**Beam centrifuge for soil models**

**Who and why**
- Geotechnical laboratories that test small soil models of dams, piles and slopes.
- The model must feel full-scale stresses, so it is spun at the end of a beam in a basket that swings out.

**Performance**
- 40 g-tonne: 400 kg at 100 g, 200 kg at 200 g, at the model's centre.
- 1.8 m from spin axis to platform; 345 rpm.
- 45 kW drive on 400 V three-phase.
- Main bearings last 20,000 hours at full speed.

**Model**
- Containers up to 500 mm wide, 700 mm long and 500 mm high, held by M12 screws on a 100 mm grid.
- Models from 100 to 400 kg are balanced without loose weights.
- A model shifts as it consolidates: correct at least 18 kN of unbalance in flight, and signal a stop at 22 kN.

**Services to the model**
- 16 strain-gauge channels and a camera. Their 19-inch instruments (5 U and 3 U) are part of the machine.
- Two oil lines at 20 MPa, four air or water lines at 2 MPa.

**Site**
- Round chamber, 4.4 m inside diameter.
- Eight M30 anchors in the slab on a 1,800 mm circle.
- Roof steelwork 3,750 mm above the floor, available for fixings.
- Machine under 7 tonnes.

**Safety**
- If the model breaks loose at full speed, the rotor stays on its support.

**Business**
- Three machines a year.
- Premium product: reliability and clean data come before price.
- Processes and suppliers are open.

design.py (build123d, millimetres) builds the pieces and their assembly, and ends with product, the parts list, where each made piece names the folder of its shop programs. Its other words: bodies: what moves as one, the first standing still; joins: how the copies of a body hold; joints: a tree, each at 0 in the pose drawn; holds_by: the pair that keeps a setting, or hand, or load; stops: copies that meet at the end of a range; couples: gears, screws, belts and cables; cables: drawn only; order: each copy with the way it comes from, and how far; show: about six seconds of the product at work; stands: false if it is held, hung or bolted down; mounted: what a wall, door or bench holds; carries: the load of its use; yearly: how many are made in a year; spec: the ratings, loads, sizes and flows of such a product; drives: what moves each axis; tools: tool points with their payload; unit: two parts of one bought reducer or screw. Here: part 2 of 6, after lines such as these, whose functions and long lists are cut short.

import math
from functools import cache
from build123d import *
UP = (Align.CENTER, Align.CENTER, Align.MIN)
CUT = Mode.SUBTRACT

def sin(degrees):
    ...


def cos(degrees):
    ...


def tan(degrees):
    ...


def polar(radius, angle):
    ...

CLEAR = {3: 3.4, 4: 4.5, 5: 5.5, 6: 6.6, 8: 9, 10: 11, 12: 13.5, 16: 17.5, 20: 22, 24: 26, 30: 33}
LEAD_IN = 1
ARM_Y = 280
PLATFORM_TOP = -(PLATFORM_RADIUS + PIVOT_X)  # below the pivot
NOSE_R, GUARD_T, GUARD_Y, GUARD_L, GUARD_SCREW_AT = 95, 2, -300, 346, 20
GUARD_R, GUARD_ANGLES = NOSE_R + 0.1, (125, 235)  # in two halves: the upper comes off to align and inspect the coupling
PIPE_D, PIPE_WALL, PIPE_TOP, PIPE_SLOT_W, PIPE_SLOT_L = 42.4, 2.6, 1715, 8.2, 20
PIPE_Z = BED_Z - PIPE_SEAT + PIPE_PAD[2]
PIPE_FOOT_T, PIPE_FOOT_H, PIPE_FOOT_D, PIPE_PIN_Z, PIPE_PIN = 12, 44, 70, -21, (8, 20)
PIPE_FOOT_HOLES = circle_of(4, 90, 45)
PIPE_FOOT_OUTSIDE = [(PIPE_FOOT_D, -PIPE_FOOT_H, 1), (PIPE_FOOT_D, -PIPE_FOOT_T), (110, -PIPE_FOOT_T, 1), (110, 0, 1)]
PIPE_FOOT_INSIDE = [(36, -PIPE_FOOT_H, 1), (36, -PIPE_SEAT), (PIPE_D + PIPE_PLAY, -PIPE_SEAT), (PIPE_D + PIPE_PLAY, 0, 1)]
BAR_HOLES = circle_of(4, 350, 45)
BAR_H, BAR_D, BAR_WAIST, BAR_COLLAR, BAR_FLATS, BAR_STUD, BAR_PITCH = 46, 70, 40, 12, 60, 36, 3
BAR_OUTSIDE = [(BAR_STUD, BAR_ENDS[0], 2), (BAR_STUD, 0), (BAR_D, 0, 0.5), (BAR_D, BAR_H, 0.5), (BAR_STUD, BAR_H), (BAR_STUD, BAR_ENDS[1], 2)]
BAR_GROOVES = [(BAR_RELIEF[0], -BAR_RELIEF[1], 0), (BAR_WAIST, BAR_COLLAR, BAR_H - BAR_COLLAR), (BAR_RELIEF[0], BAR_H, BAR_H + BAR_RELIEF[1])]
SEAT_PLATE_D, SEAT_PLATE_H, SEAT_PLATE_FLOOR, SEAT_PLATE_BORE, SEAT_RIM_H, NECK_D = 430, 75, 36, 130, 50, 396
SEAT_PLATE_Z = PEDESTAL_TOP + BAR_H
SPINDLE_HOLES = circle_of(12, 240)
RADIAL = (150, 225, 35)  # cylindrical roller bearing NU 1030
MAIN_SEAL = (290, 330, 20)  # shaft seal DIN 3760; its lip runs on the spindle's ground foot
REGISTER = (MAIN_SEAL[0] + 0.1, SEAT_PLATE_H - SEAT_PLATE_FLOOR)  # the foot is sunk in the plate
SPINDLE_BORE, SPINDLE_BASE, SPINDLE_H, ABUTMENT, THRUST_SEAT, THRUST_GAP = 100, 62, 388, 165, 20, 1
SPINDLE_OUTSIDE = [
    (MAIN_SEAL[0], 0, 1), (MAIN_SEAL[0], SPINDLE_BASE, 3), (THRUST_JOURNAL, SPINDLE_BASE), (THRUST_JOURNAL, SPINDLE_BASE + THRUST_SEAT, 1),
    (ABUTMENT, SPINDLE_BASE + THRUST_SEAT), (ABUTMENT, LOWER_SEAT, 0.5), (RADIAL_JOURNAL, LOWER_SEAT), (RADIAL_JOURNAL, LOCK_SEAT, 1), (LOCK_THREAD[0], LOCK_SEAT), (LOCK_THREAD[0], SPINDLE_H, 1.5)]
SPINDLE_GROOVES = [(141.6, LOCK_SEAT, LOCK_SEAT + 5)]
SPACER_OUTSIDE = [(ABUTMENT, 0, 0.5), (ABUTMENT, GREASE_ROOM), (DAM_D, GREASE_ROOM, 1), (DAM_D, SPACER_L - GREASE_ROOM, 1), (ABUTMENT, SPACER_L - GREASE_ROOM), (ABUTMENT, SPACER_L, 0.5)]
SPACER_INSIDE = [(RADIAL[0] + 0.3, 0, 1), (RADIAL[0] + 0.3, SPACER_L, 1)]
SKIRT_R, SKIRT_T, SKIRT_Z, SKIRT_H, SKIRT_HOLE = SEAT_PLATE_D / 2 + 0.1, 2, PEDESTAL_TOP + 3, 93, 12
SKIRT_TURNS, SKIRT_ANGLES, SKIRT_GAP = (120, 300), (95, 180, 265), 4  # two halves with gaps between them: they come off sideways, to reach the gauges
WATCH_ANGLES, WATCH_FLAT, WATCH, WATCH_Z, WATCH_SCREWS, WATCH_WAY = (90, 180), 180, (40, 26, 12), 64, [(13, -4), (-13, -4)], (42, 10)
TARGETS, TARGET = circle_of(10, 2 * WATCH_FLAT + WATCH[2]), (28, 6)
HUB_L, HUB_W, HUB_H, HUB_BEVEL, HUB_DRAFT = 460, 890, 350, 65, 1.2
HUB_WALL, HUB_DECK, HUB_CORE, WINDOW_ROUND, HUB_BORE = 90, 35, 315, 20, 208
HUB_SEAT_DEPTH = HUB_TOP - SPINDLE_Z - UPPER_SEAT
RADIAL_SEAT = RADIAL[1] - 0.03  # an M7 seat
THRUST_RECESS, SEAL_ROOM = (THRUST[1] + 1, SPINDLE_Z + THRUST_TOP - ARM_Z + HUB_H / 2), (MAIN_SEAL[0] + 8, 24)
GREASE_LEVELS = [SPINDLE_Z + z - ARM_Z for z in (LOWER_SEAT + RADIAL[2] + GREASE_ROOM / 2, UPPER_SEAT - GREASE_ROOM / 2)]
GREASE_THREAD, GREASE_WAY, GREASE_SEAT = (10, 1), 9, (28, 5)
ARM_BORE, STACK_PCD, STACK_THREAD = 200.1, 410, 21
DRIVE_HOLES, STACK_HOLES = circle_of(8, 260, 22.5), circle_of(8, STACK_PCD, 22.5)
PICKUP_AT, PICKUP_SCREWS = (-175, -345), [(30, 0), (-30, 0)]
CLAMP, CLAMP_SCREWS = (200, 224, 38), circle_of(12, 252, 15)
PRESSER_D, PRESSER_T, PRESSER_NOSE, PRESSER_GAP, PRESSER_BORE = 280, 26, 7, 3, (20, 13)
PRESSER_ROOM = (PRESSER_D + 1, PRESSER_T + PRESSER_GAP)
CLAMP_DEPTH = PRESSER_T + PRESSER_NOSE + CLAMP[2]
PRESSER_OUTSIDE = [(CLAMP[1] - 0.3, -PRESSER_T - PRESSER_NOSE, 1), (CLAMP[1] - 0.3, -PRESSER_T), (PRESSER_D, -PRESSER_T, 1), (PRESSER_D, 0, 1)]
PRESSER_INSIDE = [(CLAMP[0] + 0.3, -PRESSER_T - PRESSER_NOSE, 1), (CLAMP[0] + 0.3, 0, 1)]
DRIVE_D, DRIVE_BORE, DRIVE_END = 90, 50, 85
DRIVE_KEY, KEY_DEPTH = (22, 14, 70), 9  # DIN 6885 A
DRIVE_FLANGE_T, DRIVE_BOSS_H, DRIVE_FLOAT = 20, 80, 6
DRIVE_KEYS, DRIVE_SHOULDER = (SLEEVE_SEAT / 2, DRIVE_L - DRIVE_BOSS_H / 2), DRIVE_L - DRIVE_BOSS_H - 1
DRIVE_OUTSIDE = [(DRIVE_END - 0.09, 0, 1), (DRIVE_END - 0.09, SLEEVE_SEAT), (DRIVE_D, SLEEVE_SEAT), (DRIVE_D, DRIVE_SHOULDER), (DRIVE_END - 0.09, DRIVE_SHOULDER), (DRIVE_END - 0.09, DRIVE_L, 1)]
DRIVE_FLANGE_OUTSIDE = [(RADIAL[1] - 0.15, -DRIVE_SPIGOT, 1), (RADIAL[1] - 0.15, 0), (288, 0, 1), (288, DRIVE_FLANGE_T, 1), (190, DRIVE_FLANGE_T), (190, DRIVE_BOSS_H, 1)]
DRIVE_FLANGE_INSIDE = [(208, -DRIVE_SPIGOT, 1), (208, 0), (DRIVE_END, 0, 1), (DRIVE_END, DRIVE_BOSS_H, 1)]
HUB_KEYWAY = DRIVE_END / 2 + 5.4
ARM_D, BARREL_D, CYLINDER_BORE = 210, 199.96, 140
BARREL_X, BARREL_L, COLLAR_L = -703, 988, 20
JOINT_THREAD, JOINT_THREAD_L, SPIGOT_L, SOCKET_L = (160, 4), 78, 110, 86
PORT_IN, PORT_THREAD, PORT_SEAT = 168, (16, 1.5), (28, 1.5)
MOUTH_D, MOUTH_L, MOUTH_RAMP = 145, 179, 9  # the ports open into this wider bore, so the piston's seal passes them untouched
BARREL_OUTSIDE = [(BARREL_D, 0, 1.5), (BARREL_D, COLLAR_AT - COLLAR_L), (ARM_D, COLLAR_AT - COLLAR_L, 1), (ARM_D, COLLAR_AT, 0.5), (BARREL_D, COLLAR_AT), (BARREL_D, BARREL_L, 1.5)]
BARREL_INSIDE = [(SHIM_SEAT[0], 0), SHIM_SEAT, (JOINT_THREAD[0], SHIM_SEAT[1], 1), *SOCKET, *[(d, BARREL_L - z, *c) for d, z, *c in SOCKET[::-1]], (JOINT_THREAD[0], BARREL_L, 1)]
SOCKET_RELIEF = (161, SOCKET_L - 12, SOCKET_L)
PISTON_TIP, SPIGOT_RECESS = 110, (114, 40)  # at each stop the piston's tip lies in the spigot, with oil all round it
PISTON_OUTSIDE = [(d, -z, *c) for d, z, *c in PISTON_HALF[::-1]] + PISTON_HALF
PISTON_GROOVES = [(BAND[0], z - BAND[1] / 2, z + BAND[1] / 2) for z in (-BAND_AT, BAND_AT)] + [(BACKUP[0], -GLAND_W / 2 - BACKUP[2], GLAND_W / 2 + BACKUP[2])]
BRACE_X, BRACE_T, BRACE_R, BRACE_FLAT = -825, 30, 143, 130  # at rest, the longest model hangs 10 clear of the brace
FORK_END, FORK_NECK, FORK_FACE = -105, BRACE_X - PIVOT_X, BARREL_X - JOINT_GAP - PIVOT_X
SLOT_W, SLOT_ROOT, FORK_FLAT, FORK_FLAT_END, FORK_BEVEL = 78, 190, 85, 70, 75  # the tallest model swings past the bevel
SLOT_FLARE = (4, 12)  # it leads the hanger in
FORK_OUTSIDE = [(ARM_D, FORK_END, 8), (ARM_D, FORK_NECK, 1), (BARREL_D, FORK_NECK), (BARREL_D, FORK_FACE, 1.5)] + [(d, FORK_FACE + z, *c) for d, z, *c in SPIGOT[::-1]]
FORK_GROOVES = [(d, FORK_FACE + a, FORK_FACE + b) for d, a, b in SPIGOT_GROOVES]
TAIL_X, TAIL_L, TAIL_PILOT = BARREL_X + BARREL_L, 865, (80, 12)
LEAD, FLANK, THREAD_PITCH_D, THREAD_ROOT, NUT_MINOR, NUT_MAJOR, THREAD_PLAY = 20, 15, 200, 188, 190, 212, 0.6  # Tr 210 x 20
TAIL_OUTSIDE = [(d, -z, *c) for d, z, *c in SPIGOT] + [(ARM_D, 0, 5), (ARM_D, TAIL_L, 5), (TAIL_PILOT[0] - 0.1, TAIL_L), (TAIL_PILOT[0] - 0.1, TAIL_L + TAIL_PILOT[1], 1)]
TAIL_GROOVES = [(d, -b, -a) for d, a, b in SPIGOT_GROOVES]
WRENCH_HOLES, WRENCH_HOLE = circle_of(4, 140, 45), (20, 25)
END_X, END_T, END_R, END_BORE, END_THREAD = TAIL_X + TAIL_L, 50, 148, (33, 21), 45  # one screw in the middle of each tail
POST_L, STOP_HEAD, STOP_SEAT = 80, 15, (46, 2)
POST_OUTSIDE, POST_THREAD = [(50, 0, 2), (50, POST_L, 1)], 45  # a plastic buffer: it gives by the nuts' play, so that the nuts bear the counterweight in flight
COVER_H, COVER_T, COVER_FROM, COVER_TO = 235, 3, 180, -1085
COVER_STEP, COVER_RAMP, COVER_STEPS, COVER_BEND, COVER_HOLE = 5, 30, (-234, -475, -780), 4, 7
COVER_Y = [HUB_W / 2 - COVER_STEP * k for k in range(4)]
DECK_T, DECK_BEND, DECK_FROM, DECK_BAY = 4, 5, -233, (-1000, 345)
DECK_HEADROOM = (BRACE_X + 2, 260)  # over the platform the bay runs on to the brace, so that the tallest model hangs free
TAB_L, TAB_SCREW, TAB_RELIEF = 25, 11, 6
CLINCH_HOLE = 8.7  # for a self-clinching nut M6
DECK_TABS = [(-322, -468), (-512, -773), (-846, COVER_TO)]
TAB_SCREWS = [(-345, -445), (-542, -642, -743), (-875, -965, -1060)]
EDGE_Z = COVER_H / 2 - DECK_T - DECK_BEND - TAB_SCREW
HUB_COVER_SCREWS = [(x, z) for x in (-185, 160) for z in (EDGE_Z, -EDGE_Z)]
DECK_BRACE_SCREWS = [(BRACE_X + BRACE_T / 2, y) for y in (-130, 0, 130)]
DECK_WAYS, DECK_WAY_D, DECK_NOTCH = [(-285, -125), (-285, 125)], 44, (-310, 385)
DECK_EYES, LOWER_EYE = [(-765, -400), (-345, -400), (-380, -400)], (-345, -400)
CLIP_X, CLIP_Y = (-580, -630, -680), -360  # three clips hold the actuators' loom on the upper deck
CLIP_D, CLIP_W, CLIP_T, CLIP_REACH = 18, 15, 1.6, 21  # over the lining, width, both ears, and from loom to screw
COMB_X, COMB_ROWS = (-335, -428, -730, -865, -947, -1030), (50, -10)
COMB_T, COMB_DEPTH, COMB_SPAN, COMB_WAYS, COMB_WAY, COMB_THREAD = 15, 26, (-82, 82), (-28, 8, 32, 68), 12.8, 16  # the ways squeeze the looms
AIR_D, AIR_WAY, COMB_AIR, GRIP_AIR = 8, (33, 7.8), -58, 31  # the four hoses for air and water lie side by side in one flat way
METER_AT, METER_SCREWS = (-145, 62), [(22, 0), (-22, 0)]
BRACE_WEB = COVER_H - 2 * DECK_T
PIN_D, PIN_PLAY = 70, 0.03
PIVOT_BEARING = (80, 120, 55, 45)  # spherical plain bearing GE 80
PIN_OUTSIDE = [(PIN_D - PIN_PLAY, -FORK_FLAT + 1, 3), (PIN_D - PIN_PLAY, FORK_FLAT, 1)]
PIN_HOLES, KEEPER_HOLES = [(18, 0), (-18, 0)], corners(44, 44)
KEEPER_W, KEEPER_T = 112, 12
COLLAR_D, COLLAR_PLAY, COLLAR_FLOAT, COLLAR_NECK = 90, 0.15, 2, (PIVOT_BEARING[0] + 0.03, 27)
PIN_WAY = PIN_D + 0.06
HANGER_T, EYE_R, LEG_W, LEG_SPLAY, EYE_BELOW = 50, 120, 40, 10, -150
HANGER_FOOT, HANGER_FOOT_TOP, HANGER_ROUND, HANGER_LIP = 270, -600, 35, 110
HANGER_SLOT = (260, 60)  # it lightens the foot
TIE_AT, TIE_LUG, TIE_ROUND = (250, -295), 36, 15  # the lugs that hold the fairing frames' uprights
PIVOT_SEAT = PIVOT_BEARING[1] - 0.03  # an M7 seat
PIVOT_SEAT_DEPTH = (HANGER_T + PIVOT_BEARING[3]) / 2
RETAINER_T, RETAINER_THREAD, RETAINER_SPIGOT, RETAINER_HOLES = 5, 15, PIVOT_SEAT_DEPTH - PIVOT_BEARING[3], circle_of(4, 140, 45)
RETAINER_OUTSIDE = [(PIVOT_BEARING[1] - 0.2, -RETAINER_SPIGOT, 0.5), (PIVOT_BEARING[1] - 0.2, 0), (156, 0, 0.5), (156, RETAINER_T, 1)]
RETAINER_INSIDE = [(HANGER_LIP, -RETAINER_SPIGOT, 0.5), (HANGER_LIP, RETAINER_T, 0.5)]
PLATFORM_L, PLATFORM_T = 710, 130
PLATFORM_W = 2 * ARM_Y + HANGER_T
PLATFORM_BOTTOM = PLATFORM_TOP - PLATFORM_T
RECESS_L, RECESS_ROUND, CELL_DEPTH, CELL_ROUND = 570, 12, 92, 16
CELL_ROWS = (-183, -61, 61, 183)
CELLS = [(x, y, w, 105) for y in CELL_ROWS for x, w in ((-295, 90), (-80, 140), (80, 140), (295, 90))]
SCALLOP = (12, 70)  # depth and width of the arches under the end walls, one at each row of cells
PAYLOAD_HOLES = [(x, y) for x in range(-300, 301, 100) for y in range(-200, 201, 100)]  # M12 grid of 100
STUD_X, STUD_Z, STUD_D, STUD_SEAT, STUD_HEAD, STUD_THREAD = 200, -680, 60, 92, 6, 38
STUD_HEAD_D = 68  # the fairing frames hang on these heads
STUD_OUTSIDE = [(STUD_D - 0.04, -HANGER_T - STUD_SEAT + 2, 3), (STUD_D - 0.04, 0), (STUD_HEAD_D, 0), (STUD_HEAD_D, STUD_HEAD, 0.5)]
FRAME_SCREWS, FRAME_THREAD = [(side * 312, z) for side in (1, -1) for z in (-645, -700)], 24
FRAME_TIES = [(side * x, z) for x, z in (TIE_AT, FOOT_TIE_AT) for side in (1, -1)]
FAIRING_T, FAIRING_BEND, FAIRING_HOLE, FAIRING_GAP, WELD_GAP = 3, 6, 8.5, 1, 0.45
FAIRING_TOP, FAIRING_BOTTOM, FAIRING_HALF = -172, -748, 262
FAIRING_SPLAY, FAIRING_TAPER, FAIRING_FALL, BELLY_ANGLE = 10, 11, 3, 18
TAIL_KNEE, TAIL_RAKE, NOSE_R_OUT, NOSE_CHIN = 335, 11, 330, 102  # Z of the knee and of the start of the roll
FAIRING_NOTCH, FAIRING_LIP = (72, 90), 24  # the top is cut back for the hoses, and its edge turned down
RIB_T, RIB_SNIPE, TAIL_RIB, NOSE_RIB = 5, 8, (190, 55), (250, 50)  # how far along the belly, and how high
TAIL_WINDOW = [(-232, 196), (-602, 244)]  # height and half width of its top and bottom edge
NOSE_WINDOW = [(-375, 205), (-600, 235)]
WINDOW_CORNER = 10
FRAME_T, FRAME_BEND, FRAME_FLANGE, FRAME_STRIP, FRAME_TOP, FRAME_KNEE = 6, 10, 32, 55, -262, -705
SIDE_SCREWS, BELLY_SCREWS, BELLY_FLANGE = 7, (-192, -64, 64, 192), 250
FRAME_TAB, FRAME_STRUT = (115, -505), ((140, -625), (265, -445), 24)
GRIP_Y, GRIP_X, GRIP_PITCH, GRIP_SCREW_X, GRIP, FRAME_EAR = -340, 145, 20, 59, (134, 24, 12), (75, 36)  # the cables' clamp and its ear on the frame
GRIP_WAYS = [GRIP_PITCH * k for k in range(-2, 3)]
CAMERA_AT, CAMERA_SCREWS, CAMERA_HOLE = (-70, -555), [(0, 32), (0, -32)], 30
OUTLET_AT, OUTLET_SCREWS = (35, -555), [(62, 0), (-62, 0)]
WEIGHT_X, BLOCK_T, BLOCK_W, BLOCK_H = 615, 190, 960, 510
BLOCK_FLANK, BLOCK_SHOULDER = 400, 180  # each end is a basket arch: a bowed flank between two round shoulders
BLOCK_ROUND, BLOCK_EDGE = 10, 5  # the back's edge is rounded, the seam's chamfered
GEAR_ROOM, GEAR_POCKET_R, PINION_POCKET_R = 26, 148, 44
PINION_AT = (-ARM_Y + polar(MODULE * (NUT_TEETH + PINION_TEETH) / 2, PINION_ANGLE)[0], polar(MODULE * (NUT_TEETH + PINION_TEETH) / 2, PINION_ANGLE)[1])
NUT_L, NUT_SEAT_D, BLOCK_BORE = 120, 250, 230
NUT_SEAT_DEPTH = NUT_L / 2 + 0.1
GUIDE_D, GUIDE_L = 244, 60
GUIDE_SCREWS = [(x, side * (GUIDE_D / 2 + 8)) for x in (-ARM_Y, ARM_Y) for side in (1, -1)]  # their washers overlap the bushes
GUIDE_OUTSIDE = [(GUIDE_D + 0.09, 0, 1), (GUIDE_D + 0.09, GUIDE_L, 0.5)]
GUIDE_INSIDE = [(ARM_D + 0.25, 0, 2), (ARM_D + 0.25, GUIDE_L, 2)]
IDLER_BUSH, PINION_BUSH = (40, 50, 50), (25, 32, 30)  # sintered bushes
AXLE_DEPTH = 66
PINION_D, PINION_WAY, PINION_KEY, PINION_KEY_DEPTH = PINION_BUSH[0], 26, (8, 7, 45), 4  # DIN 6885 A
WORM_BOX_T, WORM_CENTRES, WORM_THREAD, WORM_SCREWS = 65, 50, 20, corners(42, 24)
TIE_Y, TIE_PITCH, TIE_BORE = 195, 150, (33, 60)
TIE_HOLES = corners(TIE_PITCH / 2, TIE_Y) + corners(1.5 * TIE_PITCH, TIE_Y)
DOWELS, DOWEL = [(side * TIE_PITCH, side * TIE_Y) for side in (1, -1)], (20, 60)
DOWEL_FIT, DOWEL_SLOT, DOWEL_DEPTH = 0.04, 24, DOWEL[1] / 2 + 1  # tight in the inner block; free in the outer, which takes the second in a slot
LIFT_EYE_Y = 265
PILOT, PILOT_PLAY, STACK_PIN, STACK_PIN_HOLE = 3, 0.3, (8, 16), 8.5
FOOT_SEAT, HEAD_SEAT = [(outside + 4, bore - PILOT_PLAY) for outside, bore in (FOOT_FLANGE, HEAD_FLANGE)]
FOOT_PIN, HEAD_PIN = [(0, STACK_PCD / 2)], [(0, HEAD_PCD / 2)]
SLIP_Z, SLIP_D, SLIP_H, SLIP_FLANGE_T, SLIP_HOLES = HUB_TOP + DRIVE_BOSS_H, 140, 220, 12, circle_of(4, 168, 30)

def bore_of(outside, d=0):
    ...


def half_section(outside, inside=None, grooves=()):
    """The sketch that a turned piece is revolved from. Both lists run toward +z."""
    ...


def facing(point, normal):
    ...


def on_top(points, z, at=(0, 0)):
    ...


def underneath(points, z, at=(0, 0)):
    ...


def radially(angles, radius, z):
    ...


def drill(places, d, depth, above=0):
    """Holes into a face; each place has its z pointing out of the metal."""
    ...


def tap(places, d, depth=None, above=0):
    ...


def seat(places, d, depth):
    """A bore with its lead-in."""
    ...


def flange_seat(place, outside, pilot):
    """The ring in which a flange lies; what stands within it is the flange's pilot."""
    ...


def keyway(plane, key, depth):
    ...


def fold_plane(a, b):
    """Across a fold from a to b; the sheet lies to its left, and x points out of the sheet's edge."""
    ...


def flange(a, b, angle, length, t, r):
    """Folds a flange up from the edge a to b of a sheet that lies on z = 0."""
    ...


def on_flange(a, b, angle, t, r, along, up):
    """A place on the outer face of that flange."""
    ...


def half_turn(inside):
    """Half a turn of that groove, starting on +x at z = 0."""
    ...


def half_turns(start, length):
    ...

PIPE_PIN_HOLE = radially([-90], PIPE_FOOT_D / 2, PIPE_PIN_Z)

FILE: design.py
def make_pipe_foot():
    with BuildPart() as part:
        revolve(half_section(PIPE_FOOT_OUTSIDE, PIPE_FOOT_INSIDE))
        drill(on_top(PIPE_FOOT_HOLES, 0), CLEAR[8], PIPE_FOOT_T)
        drill(PIPE_PIN_HOLE, *PIPE_PIN)
    return part.part


def make_standpipe():
    with BuildPart() as part:
        with BuildSketch():
            Circle(PIPE_D / 2)
            Circle(PIPE_D / 2 - PIPE_WALL, mode=CUT)
        extrude(amount=PIPE_TOP - PIPE_Z)
        with BuildSketch(Plane.YZ):  # the foot's pin holds it against turning, and it holds the slip ring's core
            with Locations((0, 0), (0, PIPE_TOP - PIPE_Z)):
                SlotOverall(2 * PIPE_SLOT_L, PIPE_SLOT_W, rotation=90)
        extrude(amount=PIPE_D, mode=CUT)
    return part.part


def make_gauged_bar():
    with BuildPart() as part:
        revolve(half_section(BAR_OUTSIDE, grooves=BAR_GROOVES))
        with PolarLocations(BAR_FLATS / 2 + 5, 2), Locations((0, 0, BAR_H / 2)):
            Box(10, BAR_D, BAR_H, mode=CUT)
    return part.part


SKIRTS, SKIRT_TAP_Z, SKIRT_THREAD = [Rot(0, 0, turn) for turn in SKIRT_TURNS], 18, 14
SKIRT_TAPS = [half * place for half in SKIRTS for place in radially(SKIRT_ANGLES, SEAT_PLATE_D / 2, SKIRT_TAP_Z)]
WATCH_SEATS = [Rot(0, 0, angle) * Location(Plane((WATCH_FLAT, 0, WATCH_Z), (0, 1, 0), (1, 0, 0))) for angle in WATCH_ANGLES]
WATCH_TAPS, WATCH_THREAD = [flat * place for flat in WATCH_SEATS for place in on_top(WATCH_SCREWS, 0)], 10
WATCH_WAYS = [Rot(0, 0, angle) * Pos(WATCH_FLAT + WATCH[2] / 2 + 1, WATCH_WAY[0], SEAT_RIM_H) for angle in WATCH_ANGLES]


def neck_outline():
    with BuildSketch() as sketch:
        Circle(NECK_D / 2)
        with Locations(*[Rot(0, 0, angle) * Pos(WATCH_FLAT, 0) for angle in WATCH_ANGLES]):
            Rectangle(NECK_D, NECK_D, align=(Align.MIN, Align.CENTER), mode=CUT)
    return sketch.sketch


def make_spindle_plate():
    with BuildPart() as part:
        Cylinder(SEAT_PLATE_D / 2, SEAT_RIM_H, align=UP)
        extrude(neck_outline(), SEAT_PLATE_H)
        seat([Pos(0, 0, SEAT_PLATE_H)], *REGISTER)
        drill([Pos(0, 0, SEAT_PLATE_FLOOR)], SEAT_PLATE_BORE, SEAT_PLATE_FLOOR)
        drill(on_top(SPINDLE_HOLES, SEAT_PLATE_FLOOR), CLEAR[24], SEAT_PLATE_FLOOR)
        drill(underneath(BAR_HOLES, 0), BAR_STUD, SEAT_PLATE_H)
        drill(WATCH_WAYS, WATCH_WAY[1], SEAT_RIM_H)
        tap(SKIRT_TAPS, 10, SKIRT_THREAD)
        tap(WATCH_TAPS, 4, WATCH_THREAD)
    return part.part


SPINDLE_TAP, SPINDLE_SCREW_L = 40, 70


def make_spindle():
    with BuildPart() as part:
        revolve(half_section(SPINDLE_OUTSIDE, bore_of(SPINDLE_OUTSIDE, SPINDLE_BORE), SPINDLE_GROOVES))
        tap(underneath(SPINDLE_HOLES, 0), 24, SPINDLE_TAP)
    return part.part


def make_bearing_spacer():
    with BuildPart() as part:
        revolve(half_section(SPACER_OUTSIDE, SPACER_INSIDE))
    return part.part


def rolled_shell(r, t, height, seam):
    """A rolled shell; the seam, a length round its middle, is open about +x."""
    gap = math.degrees(seam / (r + t / 2))
    with BuildPart() as part:
        with BuildSketch(Plane.XZ.rotated((0, 0, gap / 2))):
            with Locations((r, 0)):
                Rectangle(t, height, align=Align.MIN)
        revolve(revolution_arc=360 - gap)
    return part.part


SKIRT_SCREW_Z, SKIRT_OPEN = SEAT_PLATE_Z + SKIRT_TAP_Z - SKIRT_Z, math.pi * (SKIRT_R + SKIRT_T / 2) + SKIRT_GAP


def make_skirt():
    with BuildPart() as part:
        add(rolled_shell(SKIRT_R, SKIRT_T, SKIRT_H, SKIRT_OPEN))
        drill(radially(SKIRT_ANGLES, SKIRT_R + SKIRT_T, SKIRT_SCREW_Z), SKIRT_HOLE, 2 * SKIRT_T)
    return part.part


GUARDS = [Location(Plane((0, GUARD_Y, 0), (0, 0, way), (0, -1, 0))) for way in (1, -1)]  # on the reducer's nose: the lower half and the upper
GUARD_TAPS = [half * place for half in GUARDS for place in radially(GUARD_ANGLES, NOSE_R, GUARD_SCREW_AT)]
GUARD_OPEN = math.pi * (GUARD_R + GUARD_T / 2) + 1


def make_coupling_guard():
    with BuildPart() as part:
        add(rolled_shell(GUARD_R, GUARD_T, GUARD_L, GUARD_OPEN))
        drill(radially(GUARD_ANGLES, GUARD_R + GUARD_T, GUARD_SCREW_AT), COVER_HOLE, 2 * GUARD_T)
    return part.part


# Rotor


def hub_body(stock=0, wing=0):
    """With stock, its top and bottom are as cast; the wings are the prints of the cores that form its sides."""
    y, z, side = HUB_W / 2, HUB_H / 2 + stock, HUB_H / 2 - HUB_BEVEL
    core_print = [(y + wing, -side), (y + wing + side * tan(HUB_DRAFT), 0), (y + wing, side)] if wing else []
    with BuildPart() as part:
        with BuildSketch(Plane.YZ):
            half = [(y + side - z, -z), (y, -side), *core_print, (y, side), (y + side - z, z)]
            Polygon(*half, *[(-a, -b) for a, b in half], align=None)
        extrude(amount=HUB_L, both=True)
        with BuildSketch(Plane.XZ):
            half = [(HUB_L / 2 - abs(h) * tan(HUB_DRAFT), h) for h in (-HUB_H, 0, HUB_H)]
            Polygon(*half, *[(-a, -b) for a, b in half], align=None)
        extrude(amount=HUB_W, both=True, mode=Mode.INTERSECT)
    return part.part


def hub_window():
    """The opening on the +y side, in which the arm lies."""
    with BuildPart() as part:
        with Locations((0, HUB_CORE / 2 + HUB_W / 4, 0)):
            Box(HUB_L - 2 * HUB_WALL, HUB_W / 2, HUB_H - 2 * HUB_DECK)
        fillet(part.edges().sort_by(Axis.Y)[:8], WINDOW_ROUND)
    return part.part


HUB_SIDE_TAPS = [facing((x, side * HUB_W / 2, z), (0, side, 0)) for side in (-1, 1) for x, z in HUB_COVER_SCREWS]
CLAMP_SEATS = [facing((end * HUB_L / 2, side * ARM_Y, 0), (end, 0, 0)) for end in (-1, 1) for side in (-1, 1)]
CLAMP_TAPS = [mouth * place for mouth in CLAMP_SEATS for place in on_top(CLAMP_SCREWS, -PRESSER_ROOM[1])]
HUB_STOP = facing((HUB_L / 2 - STOP_SEAT[1], 0, 0), (1, 0, 0))
GREASE_POINTS = [facing((HUB_L / 2 - GREASE_SEAT[1], 0, z), (1, 0, 0)) for z in GREASE_LEVELS]
GREASE_DEPTH, GREASE_TAP = HUB_L / 2 - GREASE_SEAT[1] - HUB_BORE / 2 + 2, 10


def make_hub():
    with BuildPart() as part:
        add(hub_body())
        with PolarLocations(0, 2):
            add(hub_window(), mode=CUT)
        Cylinder(HUB_BORE / 2, HUB_H, mode=CUT)
        drill(CLAMP_SEATS, ARM_BORE, HUB_WALL + 1)
        drill(CLAMP_SEATS, *PRESSER_ROOM)
        seat([mouth * Pos(0, 0, -PRESSER_ROOM[1]) for mouth in CLAMP_SEATS], CLAMP[1], CLAMP_DEPTH - PRESSER_ROOM[1])
        tap(CLAMP_TAPS, 12)
        seat(on_top([(0, 0)], HUB_H / 2), RADIAL_SEAT, HUB_SEAT_DEPTH)
        seat(underneath([(0, 0)], -HUB_H / 2), *MAIN_SEAL[1:])
        drill(underneath([(0, 0)], -HUB_H / 2), *SEAL_ROOM)
        drill(underneath([(0, 0)], -HUB_H / 2), *THRUST_RECESS)
        seat(underneath([(0, 0)], THRUST_RECESS[1] - HUB_H / 2), RADIAL_SEAT, THRUST_GAP + RADIAL[2])
        drill(underneath(TARGETS, -HUB_H / 2), *TARGET)
        tap(on_top(DRIVE_HOLES, HUB_H / 2), 12)
        flange_seat(Pos(0, 0, HUB_H / 2), *FOOT_SEAT)
        tap(on_top(STACK_HOLES, HUB_H / 2 - PILOT), 12, STACK_THREAD)
        drill(on_top(FOOT_PIN, HUB_H / 2 - PILOT), STACK_PIN[0], STACK_PIN[1] / 2)
        tap(underneath(PICKUP_SCREWS, -HUB_H / 2, PICKUP_AT), 6)
        tap(HUB_SIDE_TAPS, 6)
        drill([HUB_STOP * Pos(0, 0, STOP_SEAT[1])], *STOP_SEAT)
        tap([HUB_STOP], 24)
        drill(GREASE_POINTS, GREASE_SEAT[0], 0, above=GREASE_SEAT[1])
        drill(GREASE_POINTS, GREASE_THREAD[0], GREASE_TAP)
        drill(GREASE_POINTS, GREASE_WAY, GREASE_DEPTH)
    return part.part


def make_pressure_ring():
    with BuildPart() as part:
        revolve(half_section(PRESSER_OUTSIDE, PRESSER_INSIDE))
        drill(on_top(CLAMP_SCREWS, 0), CLEAR[12], PRESSER_T)
        drill(on_top(CLAMP_SCREWS, 0), *PRESSER_BORE)
    return part.part


def make_drive_shaft():
    with BuildPart() as part:
        revolve(half_section(DRIVE_OUTSIDE, bore_of(DRIVE_OUTSIDE, DRIVE_BORE)))
        for z in DRIVE_KEYS:
            keyway(Plane((DRIVE_END / 2, 0, z), (0, 0, 1), (1, 0, 0)), DRIVE_KEY, KEY_DEPTH)
    return part.part


def make_drive_flange():
    with BuildPart() as part:
        revolve(half_section(DRIVE_FLANGE_OUTSIDE, DRIVE_FLANGE_INSIDE))
        Box(HUB_KEYWAY, DRIVE_KEY[0], DRIVE_BOSS_H, align=(Align.MIN, Align.CENTER, Align.MIN), mode=CUT)
        drill(on_top(DRIVE_HOLES, DRIVE_FLANGE_T), CLEAR[12], DRIVE_FLANGE_T)
        tap(on_top(SLIP_HOLES, DRIVE_BOSS_H), 8)
    return part.part


PORT_R = BARREL_D / 2 - PORT_SEAT[1]
PORTS = radially([180], PORT_R, BARREL_L - PORT_IN) + radially([0], PORT_R, PORT_IN)
SOCKET_RELIEFS = [SOCKET_RELIEF, (SOCKET_RELIEF[0], BARREL_L - SOCKET_RELIEF[2], BARREL_L - SOCKET_RELIEF[1])]


def make_barrel():
    with BuildPart() as part:
        revolve(half_section(BARREL_OUTSIDE, BARREL_INSIDE))
        for d, low, high in SOCKET_RELIEFS:
            drill([Pos(0, 0, high)], d, high - low)
        drill(PORTS, PORT_SEAT[0], 0, above=PORT_SEAT[1] + 1)
        drill(PORTS, PORT_THREAD[0], PORT_R - MOUTH_D / 2 + 2)
    return part.part


def make_piston():
    with BuildPart() as part:
        revolve(half_section(PISTON_OUTSIDE, grooves=PISTON_GROOVES))
    return part.part


FORK_CHEEKS = [facing((side * FORK_FLAT, 0, 0), (side, 0, 0)) for side in (-1, 1)]
FORK_TAPS = [facing((side * FORK_FLAT, y, z), (side, 0, 0)) for side in (-1, 1) for y, z in KEEPER_HOLES]


def make_fork():
    with BuildPart() as part:
        revolve(half_section(FORK_OUTSIDE, grooves=FORK_GROOVES))
        seat(on_top([(0, 0)], FORK_FACE + SPIGOT_L), *SPIGOT_RECESS)
        with BuildSketch(Plane.XZ):
            SlotOverall(2 * SLOT_ROOT, SLOT_W, rotation=90)
            flare = [(SLOT_W / 2 + SLOT_FLARE[0], FORK_END), (SLOT_W / 2, FORK_END + SLOT_FLARE[1])]
            Polygon(*flare, *[(-x, z) for x, z in flare[::-1]], align=None)
            with Locations(*[(side * (FORK_FLAT + 20), FORK_FLAT_END) for side in (1, -1)]):
                Rectangle(40, ARM_D, align=(Align.CENTER, Align.MAX))
        extrude(amount=ARM_D, both=True, mode=CUT)
        with BuildSketch(Plane.YZ):
            Polygon((-ARM_D / 2, FORK_END), (FORK_BEVEL - ARM_D / 2, FORK_END), (-ARM_D / 2, FORK_END + FORK_BEVEL), align=None)
        extrude(amount=ARM_D, both=True, mode=CUT)
        seat(FORK_CHEEKS, PIN_D, FORK_FLAT)
        tap(FORK_TAPS, 10)
    return part.part


@cache
def make_tail():
    with BuildPart() as part:
        revolve(half_section(TAIL_OUTSIDE, grooves=TAIL_GROOVES))
        seat(underneath([(0, 0)], -SPIGOT_L), *SPIGOT_RECESS)
        with Locations(*half_turns(0, TAIL_L)):
            add(half_turn(False), mode=CUT, clean=False)
        tap([Pos(0, 0, TAIL_L + TAIL_PILOT[1])], 20, END_THREAD)
        drill(on_top(WRENCH_HOLES, TAIL_L), *WRENCH_HOLE)
    return part.part


ARMS = [(-ARM_Y, 0), (ARM_Y, 0)]
BRACE_TAPS = [facing((y, side * BRACE_WEB / 2, BRACE_T / 2), (0, side, 0)) for side in (1, -1) for _, y in DECK_BRACE_SCREWS]
BRACE_SETS = [facing((x, side * BRACE_R, BRACE_T / 2), (0, side, 0)) for side in (1, -1) for x, _ in ARMS]
BRACE_WAY = (220, 110)


def brace_outline():
    with BuildSketch() as sketch:
        with Locations(*ARMS):
            Circle(BRACE_R)
        Rectangle(2 * ARM_Y, BRACE_WEB)
        Rectangle(2 * (ARM_Y + BRACE_FLAT), 3 * BRACE_R, mode=Mode.INTERSECT)
        SlotOverall(*BRACE_WAY, mode=CUT)
    return sketch.sketch


def make_brace():
    with BuildPart() as part:
        extrude(brace_outline(), BRACE_T)
        seat(underneath(ARMS, 0), ARM_BORE, BRACE_T)
        tap(BRACE_TAPS, 8)
        tap(on_top(METER_SCREWS, BRACE_T, METER_AT), 6)
        drill(BRACE_SETS, 12, BRACE_R - ARM_BORE / 2 + 2)
    return part.part


END_HOLES = ARMS + [(0, 0)]
END_TAPS = [facing((x, END_R, END_T / 2), (0, 1, 0)) for x, _ in ARMS]


def end_plate_outline():
    with BuildSketch() as sketch:
        SlotCenterToCenter(2 * ARM_Y, 2 * END_R)
    return sketch.sketch


def make_end_plate():
    with BuildPart() as part:
        extrude(end_plate_outline(), END_T)
        seat(underneath(ARMS, 0), TAIL_PILOT[0], TAIL_PILOT[1] + 1)
        drill(on_top(END_HOLES, END_T), CLEAR[20], END_T)
        drill(on_top(END_HOLES, END_T), *END_BORE)
        tap(END_TAPS, 12, above=1)
    return part.part


def make_stop_post():
    with BuildPart() as part:
        revolve(half_section(POST_OUTSIDE))
        tap([Pos(0, 0, POST_L)], 20, POST_THREAD)
    return part.part


def cover_y(x):
    """The inner face of the side cover, from the middle of the rotor."""
    return COVER_Y[sum(x < step for step in COVER_STEPS)]


COVER_LINE = [(COVER_FROM, -COVER_Y[0] - COVER_T / 2)]
for k, step in enumerate(COVER_STEPS):
    COVER_LINE += [(step, -COVER_Y[k] - COVER_T / 2), (step - COVER_RAMP, -COVER_Y[k + 1] - COVER_T / 2)]
COVER_LINE += [(COVER_TO, -COVER_Y[-1] - COVER_T / 2)]
EDGE_SCREWS = [(x, z) for tab in TAB_SCREWS for x in tab for z in (EDGE_Z, -EDGE_Z)]

COMB_SCREWS = [(x, z) for x in COMB_X for z in COMB_ROWS]


def on_cover(points):
    return [facing((x, -cover_y(x) - COVER_T, z), (0, -1, 0)) for x, z in points]


def make_side_cover():
    with BuildPart() as part:
        with BuildSketch():
            with BuildLine():
                FilletPolyline(*COVER_LINE, radius=COVER_BEND + COVER_T / 2)
            trace(line_width=COVER_T)
        extrude(amount=COVER_H / 2, both=True)
        drill(on_cover(HUB_COVER_SCREWS + EDGE_SCREWS + COMB_SCREWS), COVER_HOLE, COVER_T)
    return part.part


DECK_EDGE = [y - DECK_T - DECK_BEND for y in COVER_Y[1:]]
DECK_FOLDS = [((a, y), (b, y)) for (a, b), y in zip(DECK_TABS, DECK_EDGE)] + [((b, -y), (a, -y)) for (a, b), y in zip(DECK_TABS, DECK_EDGE)]
DECK_NUTS = [facing((x, side * y, DECK_T + DECK_BEND + TAB_SCREW), (0, side, 0)) for side in (1, -1) for tab, y in zip(TAB_SCREWS, COVER_Y[1:]) for x in tab]
DECK_EYE_HOLES = [(x, -y) for x, y in DECK_EYES] + [LOWER_EYE]
CLIP_NUTS = underneath([(x, -CLIP_Y - CLIP_REACH) for x in CLIP_X], 0)


def deck_outline():
    """Its outer face lies on z = 0; the tabs fold up, into the cover."""
    with BuildSketch() as sketch:
        with Locations(((DECK_FROM + COVER_TO) / 2, 0)):
            Rectangle(DECK_FROM - COVER_TO, 2 * (DECK_EDGE[-1] - TAB_RELIEF))
        for (a, b), y in zip(DECK_TABS, DECK_EDGE):
            with Locations(((a + b) / 2, 0)):
                Rectangle(a - b, 2 * y)
        with Locations((COVER_TO, 0)):
            RectangleRounded(2 * (DECK_BAY[0] - COVER_TO), 2 * DECK_BAY[1], 30, mode=CUT)
            Rectangle(2 * (DECK_HEADROOM[0] - COVER_TO), 2 * DECK_HEADROOM[1], mode=CUT)
        with Locations(*[(BRACE_X + BRACE_T / 2, y) for y, _ in ARMS]):
            RectangleRounded(BRACE_T + 6, 184, 3, mode=CUT)
        with Locations(*[(DECK_FROM, side * HUB_W / 2) for side in (1, -1)]):
            RectangleRounded(2 * (DECK_FROM - DECK_NOTCH[0]), HUB_W - 2 * DECK_NOTCH[1], 10, mode=CUT)
        with Locations(*DECK_WAYS):
            Circle(DECK_WAY_D / 2, mode=CUT)
        with Locations(*DECK_BRACE_SCREWS, *DECK_EYE_HOLES):
            Circle(CLEAR[8] / 2, mode=CUT)
    return sketch.sketch


def make_deck():
    with BuildPart() as part:
        extrude(deck_outline(), DECK_T)
        for a, b in DECK_FOLDS:
            flange(a, b, 90, TAB_L, DECK_T, DECK_BEND)
        drill(DECK_NUTS + CLIP_NUTS, CLINCH_HOLE, DECK_T)
    return part.part


COMB_TAPS = [facing((0, z, COMB_T / 2), (-1, 0, 0)) for z in COMB_ROWS]


def comb_outline():
    with BuildSketch() as sketch:
        with Locations((COMB_DEPTH / 2, sum(COMB_SPAN) / 2)):
            RectangleRounded(COMB_DEPTH, COMB_SPAN[1] - COMB_SPAN[0], 2)
        with Locations(*[(0, z) for z in COMB_WAYS]):
            SlotOverall(2 * COMB_WAY, COMB_WAY, mode=CUT)
        with Locations((0, COMB_AIR)):
            RectangleRounded(2 * AIR_WAY[1], AIR_WAY[0], AIR_D / 2, mode=CUT)
    return sketch.sketch


def make_cable_comb():
    with BuildPart() as part:
        extrude(comb_outline(), COMB_T)
        tap(COMB_TAPS, 6, COMB_THREAD)
    return part.part


# Basket


def make_pivot_pin():
    with BuildPart() as part:
        revolve(half_section(PIN_OUTSIDE))
        tap(on_top(PIN_HOLES, FORK_FLAT), 10)
    return part.part


def spacer_profiles(play):
    """Its neck lies in the ball, below z = 0; its collar ends so far short of the fork's cheek."""
    (d, neck), collar = COLLAR_NECK, (SLOT_W - PIVOT_BEARING[2]) / 2 - play
    return [(d, -neck, 1), (d, 0), (COLLAR_D, 0, 0.5), (COLLAR_D, collar, 2)], [(PIN_WAY, -neck, 0.5), (PIN_WAY, collar, 1)]


def make_pivot_spacer():
    with BuildPart() as part:
        revolve(half_section(*spacer_profiles(COLLAR_PLAY)))
    return part.part


def make_floating_spacer():
    with BuildPart() as part:
        revolve(half_section(*spacer_profiles(COLLAR_FLOAT)))
    return part.part


def keeper_outline():
    with BuildSketch() as sketch:
        RectangleRounded(KEEPER_W, KEEPER_W, 5)
    return sketch.sketch


def make_keeper():
    with BuildPart() as part:
        extrude(keeper_outline(), KEEPER_T)
        drill(on_top(PIN_HOLES + KEEPER_HOLES, KEEPER_T), CLEAR[10], KEEPER_T)
    return part.part


def leg_x(y, inset=0):
    return (EYE_R - inset) / cos(LEG_SPLAY) - y * tan(LEG_SPLAY)


STUDS = [(STUD_X, STUD_Z), (-STUD_X, STUD_Z)]


def hanger_outline():
    with BuildSketch() as window:
        Polygon(*[(side * leg_x(y, LEG_W), y) for side, y in ((1, PLATFORM_TOP), (1, EYE_BELOW), (-1, EYE_BELOW), (-1, PLATFORM_TOP))], align=None)
        fillet(window.vertices(), HANGER_ROUND)
    with BuildSketch() as sketch:
        tangent, knee = polar(EYE_R, LEG_SPLAY), HANGER_FOOT_TOP + 40
        with BuildLine():
            Polyline(tangent, (leg_x(knee), knee), (HANGER_FOOT, PLATFORM_TOP), (HANGER_FOOT, PLATFORM_BOTTOM), (0, PLATFORM_BOTTOM))
            mirror(about=Plane.YZ)
            ThreePointArc(tangent, (0, EYE_R), (-tangent[0], tangent[1]))
        make_face()
        fillet(sketch.vertices().filter_by(lambda v: v.Y < -1 and abs(v.X) > 1), HANGER_ROUND)
        SlotCenterPoint((0, TIE_AT[1]), TIE_AT, TIE_LUG)
        fillet(sketch.vertices().filter_by(lambda v: abs(v.Y - TIE_AT[1]) < TIE_LUG and abs(v.X) < TIE_AT[0] - 1), TIE_ROUND)
        add(window.sketch, mode=CUT)
        with Locations((0, STUD_Z)):
            SlotOverall(*HANGER_SLOT, mode=CUT)
    return sketch.sketch


def make_hanger():
    with BuildPart() as part:
        extrude(hanger_outline(), HANGER_T / 2, both=True)
        drill([Pos(0, 0, HANGER_T / 2)], HANGER_LIP, HANGER_T)
        seat([Pos(0, 0, HANGER_T / 2)], PIVOT_SEAT, PIVOT_SEAT_DEPTH)
        seat(on_top(STUDS, HANGER_T / 2), STUD_D, HANGER_T)
        tap(on_top(RETAINER_HOLES, HANGER_T / 2), 6, RETAINER_THREAD)
        tap(on_top(FRAME_TIES, HANGER_T / 2), 10, FRAME_THREAD)
    return part.part


def make_race_retainer():
    with BuildPart() as part:
        revolve(half_section(RETAINER_OUTSIDE, RETAINER_INSIDE))
        drill(on_top(RETAINER_HOLES, RETAINER_T), CLEAR[6], RETAINER_T)
    return part.part


PLATFORM_SEATS = [facing((x, side * (ARM_Y - HANGER_T / 2), z), (0, side, 0)) for side in (-1, 1) for x, z in STUDS]
PLATFORM_TAPS = [facing((x, side * PLATFORM_W / 2, z), (0, side, 0)) for side in (-1, 1) for x, z in FRAME_SCREWS]
SCALLOPS = [(end * PLATFORM_L / 2, y) for end in (-1, 1) for y in CELL_ROWS]


def platform_outline():
    with BuildSketch() as sketch:
        Rectangle(PLATFORM_L, PLATFORM_W)
        with Locations((0, PLATFORM_W / 2), (0, -PLATFORM_W / 2)):
            RectangleRounded(RECESS_L, 2 * HANGER_T, RECESS_ROUND, mode=CUT)
    return sketch.sketch


def make_platform():
    with BuildPart() as part:
        extrude(Pos(0, 0, PLATFORM_BOTTOM) * platform_outline(), PLATFORM_T)
        with BuildSketch(Plane.XY.offset(PLATFORM_BOTTOM)):
            for x, y, w, h in CELLS:
                with Locations((x, y)):
                    RectangleRounded(w, h, CELL_ROUND)
        extrude(amount=CELL_DEPTH, mode=CUT)
        with Locations(*on_top(SCALLOPS, PLATFORM_BOTTOM)):
            Box(4 * CELL_ROUND, SCALLOP[1], SCALLOP[0], align=UP, mode=CUT)
        tap(on_top(PAYLOAD_HOLES, PLATFORM_TOP), 12)
        seat(PLATFORM_SEATS, STUD_D, STUD_SEAT)
        tap([place * Pos(0, 0, -STUD_SEAT) for place in PLATFORM_SEATS], 16, STUD_THREAD)
        tap(PLATFORM_TAPS, 10, FRAME_THREAD)
    return part.part


def make_connector_pin():
    with BuildPart() as part:
        revolve(half_section(STUD_OUTSIDE, bore_of(STUD_OUTSIDE, CLEAR[16])))
    return part.part


FAIRING_SIDE = Vector(1, tan(FAIRING_SPLAY), tan(FAIRING_TAPER))
SIDE_FOLD = 90 + math.degrees(math.atan(tan(FAIRING_TAPER) * cos(FAIRING_SPLAY)))


def frame_x(y, inset=0):
    """Where the fairing frame's side flange starts to bend."""
    setback = (FRAME_T + FRAME_BEND) * tan(SIDE_FOLD / 2) + inset
    return FAIRING_HALF - FAIRING_T * FAIRING_SIDE.length + (FAIRING_TOP - y) * tan(FAIRING_SPLAY) - setback / cos(FAIRING_SPLAY)


FRAME_BOTTOM = FAIRING_BOTTOM + FAIRING_T / cos(BELLY_ANGLE) + (FRAME_T + FRAME_BEND) * tan(45 + BELLY_ANGLE / 2)
FRAME_FOLDS = [((frame_x(FRAME_KNEE), FRAME_KNEE), (frame_x(FRAME_TOP), FRAME_TOP), SIDE_FOLD), ((-frame_x(FRAME_TOP), FRAME_TOP), (-frame_x(FRAME_KNEE), FRAME_KNEE), SIDE_FOLD),
               ((-BELLY_FLANGE, FRAME_BOTTOM), (BELLY_FLANGE, FRAME_BOTTOM), 90 + BELLY_ANGLE)]
CHEEK_TAPS = [on_flange(*fold, FRAME_T, FRAME_BEND, math.dist(*fold[:2]) * (k + 0.5) / SIDE_SCREWS, FRAME_FLANGE / 2) for fold in FRAME_FOLDS[:2] for k in range(SIDE_SCREWS)]
BELLY_TAPS = [on_flange(*FRAME_FOLDS[2], FRAME_T, FRAME_BEND, BELLY_FLANGE + x, FRAME_FLANGE / 2) for x in BELLY_SCREWS]
FRAME_TAPS = CHEEK_TAPS + BELLY_TAPS
GRIP_SCREWS = [(side * GRIP_X + x, GRIP_Y) for side in (1, -1) for x in (-GRIP_SCREW_X, GRIP_SCREW_X)]
FRAME_FACE_TAPS = on_top(CAMERA_SCREWS, FRAME_T, CAMERA_AT) + on_top(OUTLET_SCREWS, FRAME_T, OUTLET_AT) + on_top(GRIP_SCREWS, FRAME_T)


def frame_outline():
    sill = FRAME_FOLDS[2][1][0]
    with BuildSketch() as sketch:
        Polygon((0, FRAME_BOTTOM), (sill, FRAME_BOTTOM), (sill, FRAME_BOTTOM + TAB_RELIEF), (frame_x(FRAME_KNEE, 12), FRAME_BOTTOM + TAB_RELIEF), *FRAME_FOLDS[0][:2],
                (frame_x(FRAME_TOP, FRAME_STRIP), FRAME_TOP), (frame_x(PLATFORM_TOP, FRAME_STRIP), PLATFORM_TOP), (FRAME_TAB[0], PLATFORM_TOP), FRAME_TAB, (0, FRAME_TAB[1]), align=None)
        foot, head, width = FRAME_STRUT
        SlotCenterPoint((Vector(foot) + Vector(head)) / 2, head, width)
        with Locations((FRAME_EAR[0], GRIP_Y)):
            RectangleRounded(frame_x(GRIP_Y, FRAME_STRIP / 2) - FRAME_EAR[0], FRAME_EAR[1], 6, align=(Align.MIN, Align.CENTER))
        mirror(about=Plane.YZ)
        with Locations(*STUDS):
            Circle(STUD_HEAD_D / 2 + 0.2, mode=CUT)
        with Locations(CAMERA_AT):
            Circle(CAMERA_HOLE / 2, mode=CUT)
    return sketch.sketch


def make_fairing_frame():
    with BuildPart() as part:
        extrude(frame_outline(), FRAME_T)
        for a, b, angle in FRAME_FOLDS:
            flange(a, b, angle, FRAME_FLANGE, FRAME_T, FRAME_BEND)
        drill(FRAME_TAPS, 8, FRAME_T)
        drill(FRAME_FACE_TAPS, 6, FRAME_T)
        drill(underneath(FRAME_SCREWS + FRAME_TIES, 0), CLEAR[10], FRAME_T)
    return part.part


GRIP_HOLES = [facing((x, GRIP[1], 0), (0, 1, 0)) for x in (-GRIP_SCREW_X, GRIP_SCREW_X)]


def clamp_outline(hoses):
    with BuildSketch() as sketch:
        RectangleRounded(*GRIP[:2], 2, align=(Align.CENTER, Align.MIN))
        with Locations(*[(x, 0) for x in (GRIP_WAYS[:3] if hoses else GRIP_WAYS)]):
            SlotOverall(2 * COMB_WAY, COMB_WAY, rotation=90, mode=CUT)
        if hoses:
            with Locations((GRIP_AIR, 0)):
                RectangleRounded(AIR_WAY[0], 2 * AIR_WAY[1], AIR_D / 2, mode=CUT)
    return sketch.sketch


def clamp_bar(hoses):
    with BuildPart() as part:
        extrude(clamp_outline(hoses), GRIP[2] / 2, both=True)
        drill(GRIP_HOLES, CLEAR[6], GRIP[1])
    return part.part


def make_cable_clamp():
    return clamp_bar(False)


def make_hose_clamp():
    return clamp_bar(True)


# top and cheeks in one, between them the skin of belly and window, and a rib across the belly

TOP = Plane((0, FAIRING_TOP, 0), (1, 0, 0), (0, -cos(FAIRING_FALL), -sin(FAIRING_FALL)))  # the top's outer face; z points into the fairing
CHEEKS = [Plane((side * FAIRING_HALF, FAIRING_TOP, 0), z_dir=(-side, -FAIRING_SIDE.Y, -FAIRING_SIDE.Z)) for side in (1, -1)]  # likewise
CHEEK_FOLD = TOP.z_dir.get_angle(CHEEKS[0].z_dir)


def side_view(nose, inset=0):
    """The rounded nose or the sloping tail, carried through both cheeks and past top and rim."""
    belly = lambda z: Vector(FAIRING_BOTTOM + z * tan(BELLY_ANGLE), z)
    past = FAIRING_TOP + 30
    with BuildPart() as part:
        with BuildSketch(Plane.YZ) as sketch:
            with BuildLine():
                if nose:
                    end = JernArc(belly(NOSE_CHIN), polar(1, 90 - BELLY_ANGLE), NOSE_R_OUT, BELLY_ANGLE - 140) @ 1
                else:
                    end = Line(belly(TAIL_KNEE), (past, TAIL_KNEE - (past - belly(TAIL_KNEE).X) * tan(TAIL_RAKE))) @ 1
                Polyline(end, (end.X, -30), belly(-30), belly(NOSE_CHIN if nose else TAIL_KNEE))
            make_face()
            if not nose:
                fillet(sketch.vertices().sort_by(Axis.Y)[-1], FAIRING_BEND + FAIRING_T)
            if inset:
                offset(amount=-inset, kind=Kind.INTERSECTION)
        extrude(amount=2 * FAIRING_HALF, both=True)
    return part.part


def reach(plane, point, way):
    """Where a line meets a plane."""
    return point - way * plane.to_local_coords(point).Z / way.dot(plane.z_dir)


@cache
def cheek_fold(nose):
    """On the top's +x side, from the notch to the brow."""
    setback = (FAIRING_T + FAIRING_BEND) * tan(CHEEK_FOLD / 2)
    fold = CHEEKS[0].offset(setback * sin(CHEEK_FOLD))
    brow = max(point.Z for point, _ in side_view(nose).find_intersection_points(Axis(TOP.offset(FAIRING_T).origin, TOP.y_dir)))
    return [(reach(fold, TOP.from_local_coords((0, y)), TOP.x_dir).X, y) for y in (FAIRING_NOTCH[1], round(brow + 1))]


def cheek_plane(nose):
    """The +x cheek's outer face: x runs along the fold, y away from it."""
    a, b = cheek_fold(nose)
    start, end = [(Location(TOP) * on_flange(a, b, CHEEK_FOLD, FAIRING_T, FAIRING_BEND, along, 0)).position for along in (0, 1)]
    return Plane(start, start - end, CHEEKS[0].z_dir)


def cheek_outline(nose):
    plane = cheek_plane(nose)
    notch = plane.to_local_coords(reach(plane, Vector(0, FAIRING_TOP - FAIRING_NOTCH[0], FAIRING_GAP), Vector(1, 0, 0)))
    with BuildPart():
        add(split(side_view(nose), Plane.XY.offset(FAIRING_GAP), mode=Mode.PRIVATE))
        across = section(section_by=plane.offset(FAIRING_T), mode=Mode.PRIVATE)
    with BuildSketch() as sketch:
        add(plane.offset(FAIRING_T).to_local_coords(across.face()))
        Polygon((0, 0), (2 * notch.X, 2 * notch.Y), (2 * notch.X, 800), (-400, 800), (-400, 0), align=None, mode=Mode.INTERSECT)
    return sketch.sketch


def lip_fold(nose):
    x, y = cheek_fold(nose)[0]
    return (TAB_RELIEF - x, y), (x - TAB_RELIEF, y), 90


def top_outline(nose):
    a, b = cheek_fold(nose)
    with BuildSketch() as sketch:
        Polygon(a, b, (-b[0], b[1]), (-a[0], a[1]), align=None)
    return sketch.sketch


def fairing(nose):
    a, b = cheek_fold(nose)
    with BuildPart() as top:
        extrude(top_outline(nose), FAIRING_T)
        flange(*lip_fold(nose), FAIRING_LIP, FAIRING_T, FAIRING_BEND)
        with BuildSketch(fold_plane(a, b)):
            with BuildLine():
                JernArc((0, FAIRING_T / 2), (1, 0), FAIRING_BEND + FAIRING_T / 2, CHEEK_FOLD)
            trace(line_width=FAIRING_T)
        extrude(amount=-math.dist(a, b))
    with BuildPart() as part:
        add(Location(TOP) * top.part)
        extrude(Location(cheek_plane(nose)) * cheek_outline(nose), FAIRING_T, dir=CHEEKS[0].z_dir)
        mirror(about=Plane.YZ)
        drill(CHEEK_TAPS, FAIRING_HOLE, 1, above=FAIRING_T + 1)
    return part.part


def make_tail_fairing():
    return fairing(False)


def make_nose_fairing():
    return fairing(True)


def window_outline(window):
    (top, narrow), (bottom, wide) = window
    with BuildSketch() as sketch:
        Polygon((wide, bottom), (narrow, top), (-narrow, top), (-wide, bottom), align=None)
        fillet(sketch.vertices(), WINDOW_CORNER)
    return sketch.sketch


@cache
def skin_faces(nose):
    """The middle of the sheet; its edges keep a welder's gap from top and cheeks, and its corners clear their folds."""
    between = FAIRING_T + WELD_GAP
    with BuildPart() as part:
        add(side_view(nose, FAIRING_T / 2))
        for plane in [Plane.XY.offset(FAIRING_GAP), TOP.offset(FAIRING_T + (1.1 if nose else WELD_GAP)), *[cheek.offset(between) for cheek in CHEEKS]]:
            split(bisect_by=plane)
        chamfer(part.edges().filter_by(lambda edge: edge.center().Y > FAIRING_TOP - 20 and abs(edge.center().X) > 1 and edge.length > 100), FAIRING_BEND)
        outward = lambda face: abs(face.normal_at().X) < 0.01 and face.normal_at().Z > 0.2
        faces = part.faces().filter_by(outward)
        window = extrude(window_outline(NOSE_WINDOW if nose else TAIL_WINDOW), 2 * TAIL_KNEE, mode=Mode.PRIVATE)
    return [(face - window).face() for face in faces]


def skin(nose):
    with BuildPart() as part:
        for face in skin_faces(nose):
            thicken(face, FAIRING_T / 2, both=True)
        drill(BELLY_TAPS, FAIRING_HOLE, 1, above=FAIRING_T + 1)
    return part.part


def make_tail_skin():
    return skin(False)


def make_nose_skin():
    return skin(True)


def rib_place(nose):
    """On the skin's inner face: x across the belly, y into the fairing."""
    along, flat = (NOSE_RIB if nose else TAIL_RIB)[0], (NOSE_CHIN if nose else TAIL_KNEE) / cos(BELLY_ANGLE)
    belly = Pos(0, FAIRING_BOTTOM, 0) * Rot(-BELLY_ANGLE, 0, 0) * Pos(0, 0, min(along, flat))
    return belly * Pos(0, NOSE_R_OUT, 0) * Rot(-math.degrees(max(along - flat, 0) / NOSE_R_OUT), 0, 0) * Pos(0, FAIRING_T - NOSE_R_OUT + 0.02 * nose, 0)


def rib_outline(nose):
    height = (NOSE_RIB if nose else TAIL_RIB)[1]
    half = lambda y: min(reach(CHEEKS[0].offset(FAIRING_T), (rib_place(nose) * Pos(0, y, z)).position, Vector(1, 0, 0)).X for z in (-RIB_T / 2, RIB_T / 2))
    with BuildSketch() as sketch:
        Polygon((0, 0), (half(0) - RIB_SNIPE, 0), (half(RIB_SNIPE), RIB_SNIPE), (half(height), height), (0, height), align=None)
        mirror(about=Plane.YZ)
    return sketch.sketch


def rib(nose):
    with BuildPart() as part:
        extrude(rib_outline(nose), RIB_T / 2, both=True)
    return part.part


def make_tail_rib():
    return rib(False)


def make_nose_rib():
    return rib(True)




def block_outline():
    with BuildSketch() as sketch:
        SlotOverall(BLOCK_W, 2 * BLOCK_FLANK)
        Rectangle(2 * BLOCK_W, BLOCK_H, mode=Mode.INTERSECT)
        fillet(sketch.vertices().filter_by(lambda v: abs(v.Y) > 1), BLOCK_SHOULDER)
        with Locations(*ARMS):
            Circle(BLOCK_BORE / 2, mode=CUT)
    return sketch.sketch


def block_eyes(side):
    return [facing((x, BLOCK_H / 2, side * BLOCK_T / 2), (0, 1, 0)) for x in (-LIFT_EYE_Y, LIFT_EYE_Y)]


def block(side):
    """What the two blocks share; side is -1 for the inner and 1 for the outer."""
    seam, back = (underneath, on_top) if side > 0 else (on_top, underneath)
    with BuildPart() as part:
        extrude(block_outline(), side * BLOCK_T)
        chamfer(part.faces().sort_by(Axis.Z)[::side][0].outer_wire().edges(), BLOCK_EDGE)
        fillet(part.faces().sort_by(Axis.Z)[::side][-1].outer_wire().edges(), BLOCK_ROUND)
        drill(seam(ARMS + [(0, 0)], 0), 2 * GEAR_POCKET_R, GEAR_ROOM)
        drill(seam([PINION_AT], 0), 2 * PINION_POCKET_R, GEAR_ROOM)
        seat(seam(ARMS, side * GEAR_ROOM), NUT_SEAT_D, NUT_SEAT_DEPTH - GEAR_ROOM)
        seat(seam([(0, 0)], side * GEAR_ROOM), IDLER_BUSH[0], AXLE_DEPTH - GEAR_ROOM)
        seat(seam([PINION_AT], side * GEAR_ROOM), *PINION_BUSH[1:])
        seat(back(ARMS, side * BLOCK_T), GUIDE_D, GUIDE_L)
        tap(back(GUIDE_SCREWS, side * BLOCK_T), 8)
        tap(block_eyes(side), 20, above=1)
    return part.part


def make_inner_block():
    with BuildPart() as part:
        add(block(-1))
        seat(on_top(DOWELS, 0), DOWEL[0] - DOWEL_FIT, DOWEL_DEPTH)
        tap(on_top(TIE_HOLES, 0), 20)
    return part.part


def dowel_slot():
    """It points at the other dowel."""
    x, y = DOWELS[1]
    with BuildSketch() as sketch:
        with Locations((x, y)):
            SlotOverall(DOWEL_SLOT, DOWEL[0] + DOWEL_FIT, rotation=math.degrees(math.atan2(y, x)))
    return sketch.sketch


def make_outer_block():
    with BuildPart() as part:
        add(block(1))
        extrude(dowel_slot(), DOWEL_DEPTH, mode=CUT)
        chamfer(part.edges(Select.LAST).group_by(Axis.Z)[0], LEAD_IN)
        seat(underneath(DOWELS[:1], 0), DOWEL[0] + DOWEL_FIT, DOWEL_DEPTH)
        drill(on_top(TIE_HOLES, BLOCK_T), CLEAR[20], BLOCK_T)
        drill(on_top(TIE_HOLES, BLOCK_T), *TIE_BORE)
        drill(on_top([PINION_AT], BLOCK_T), PINION_WAY, BLOCK_T)
        tap(on_top(WORM_SCREWS, BLOCK_T, PINION_AT), 8, WORM_THREAD)
    return part.part


def make_guide_bush():
    with BuildPart() as part:
        revolve(half_section(GUIDE_OUTSIDE, GUIDE_INSIDE))
    return part.part


NUT_PHASE = (TAIL_X - WEIGHT_X + LEAD / 2) % LEAD  # its groove lies over the tail's ridge
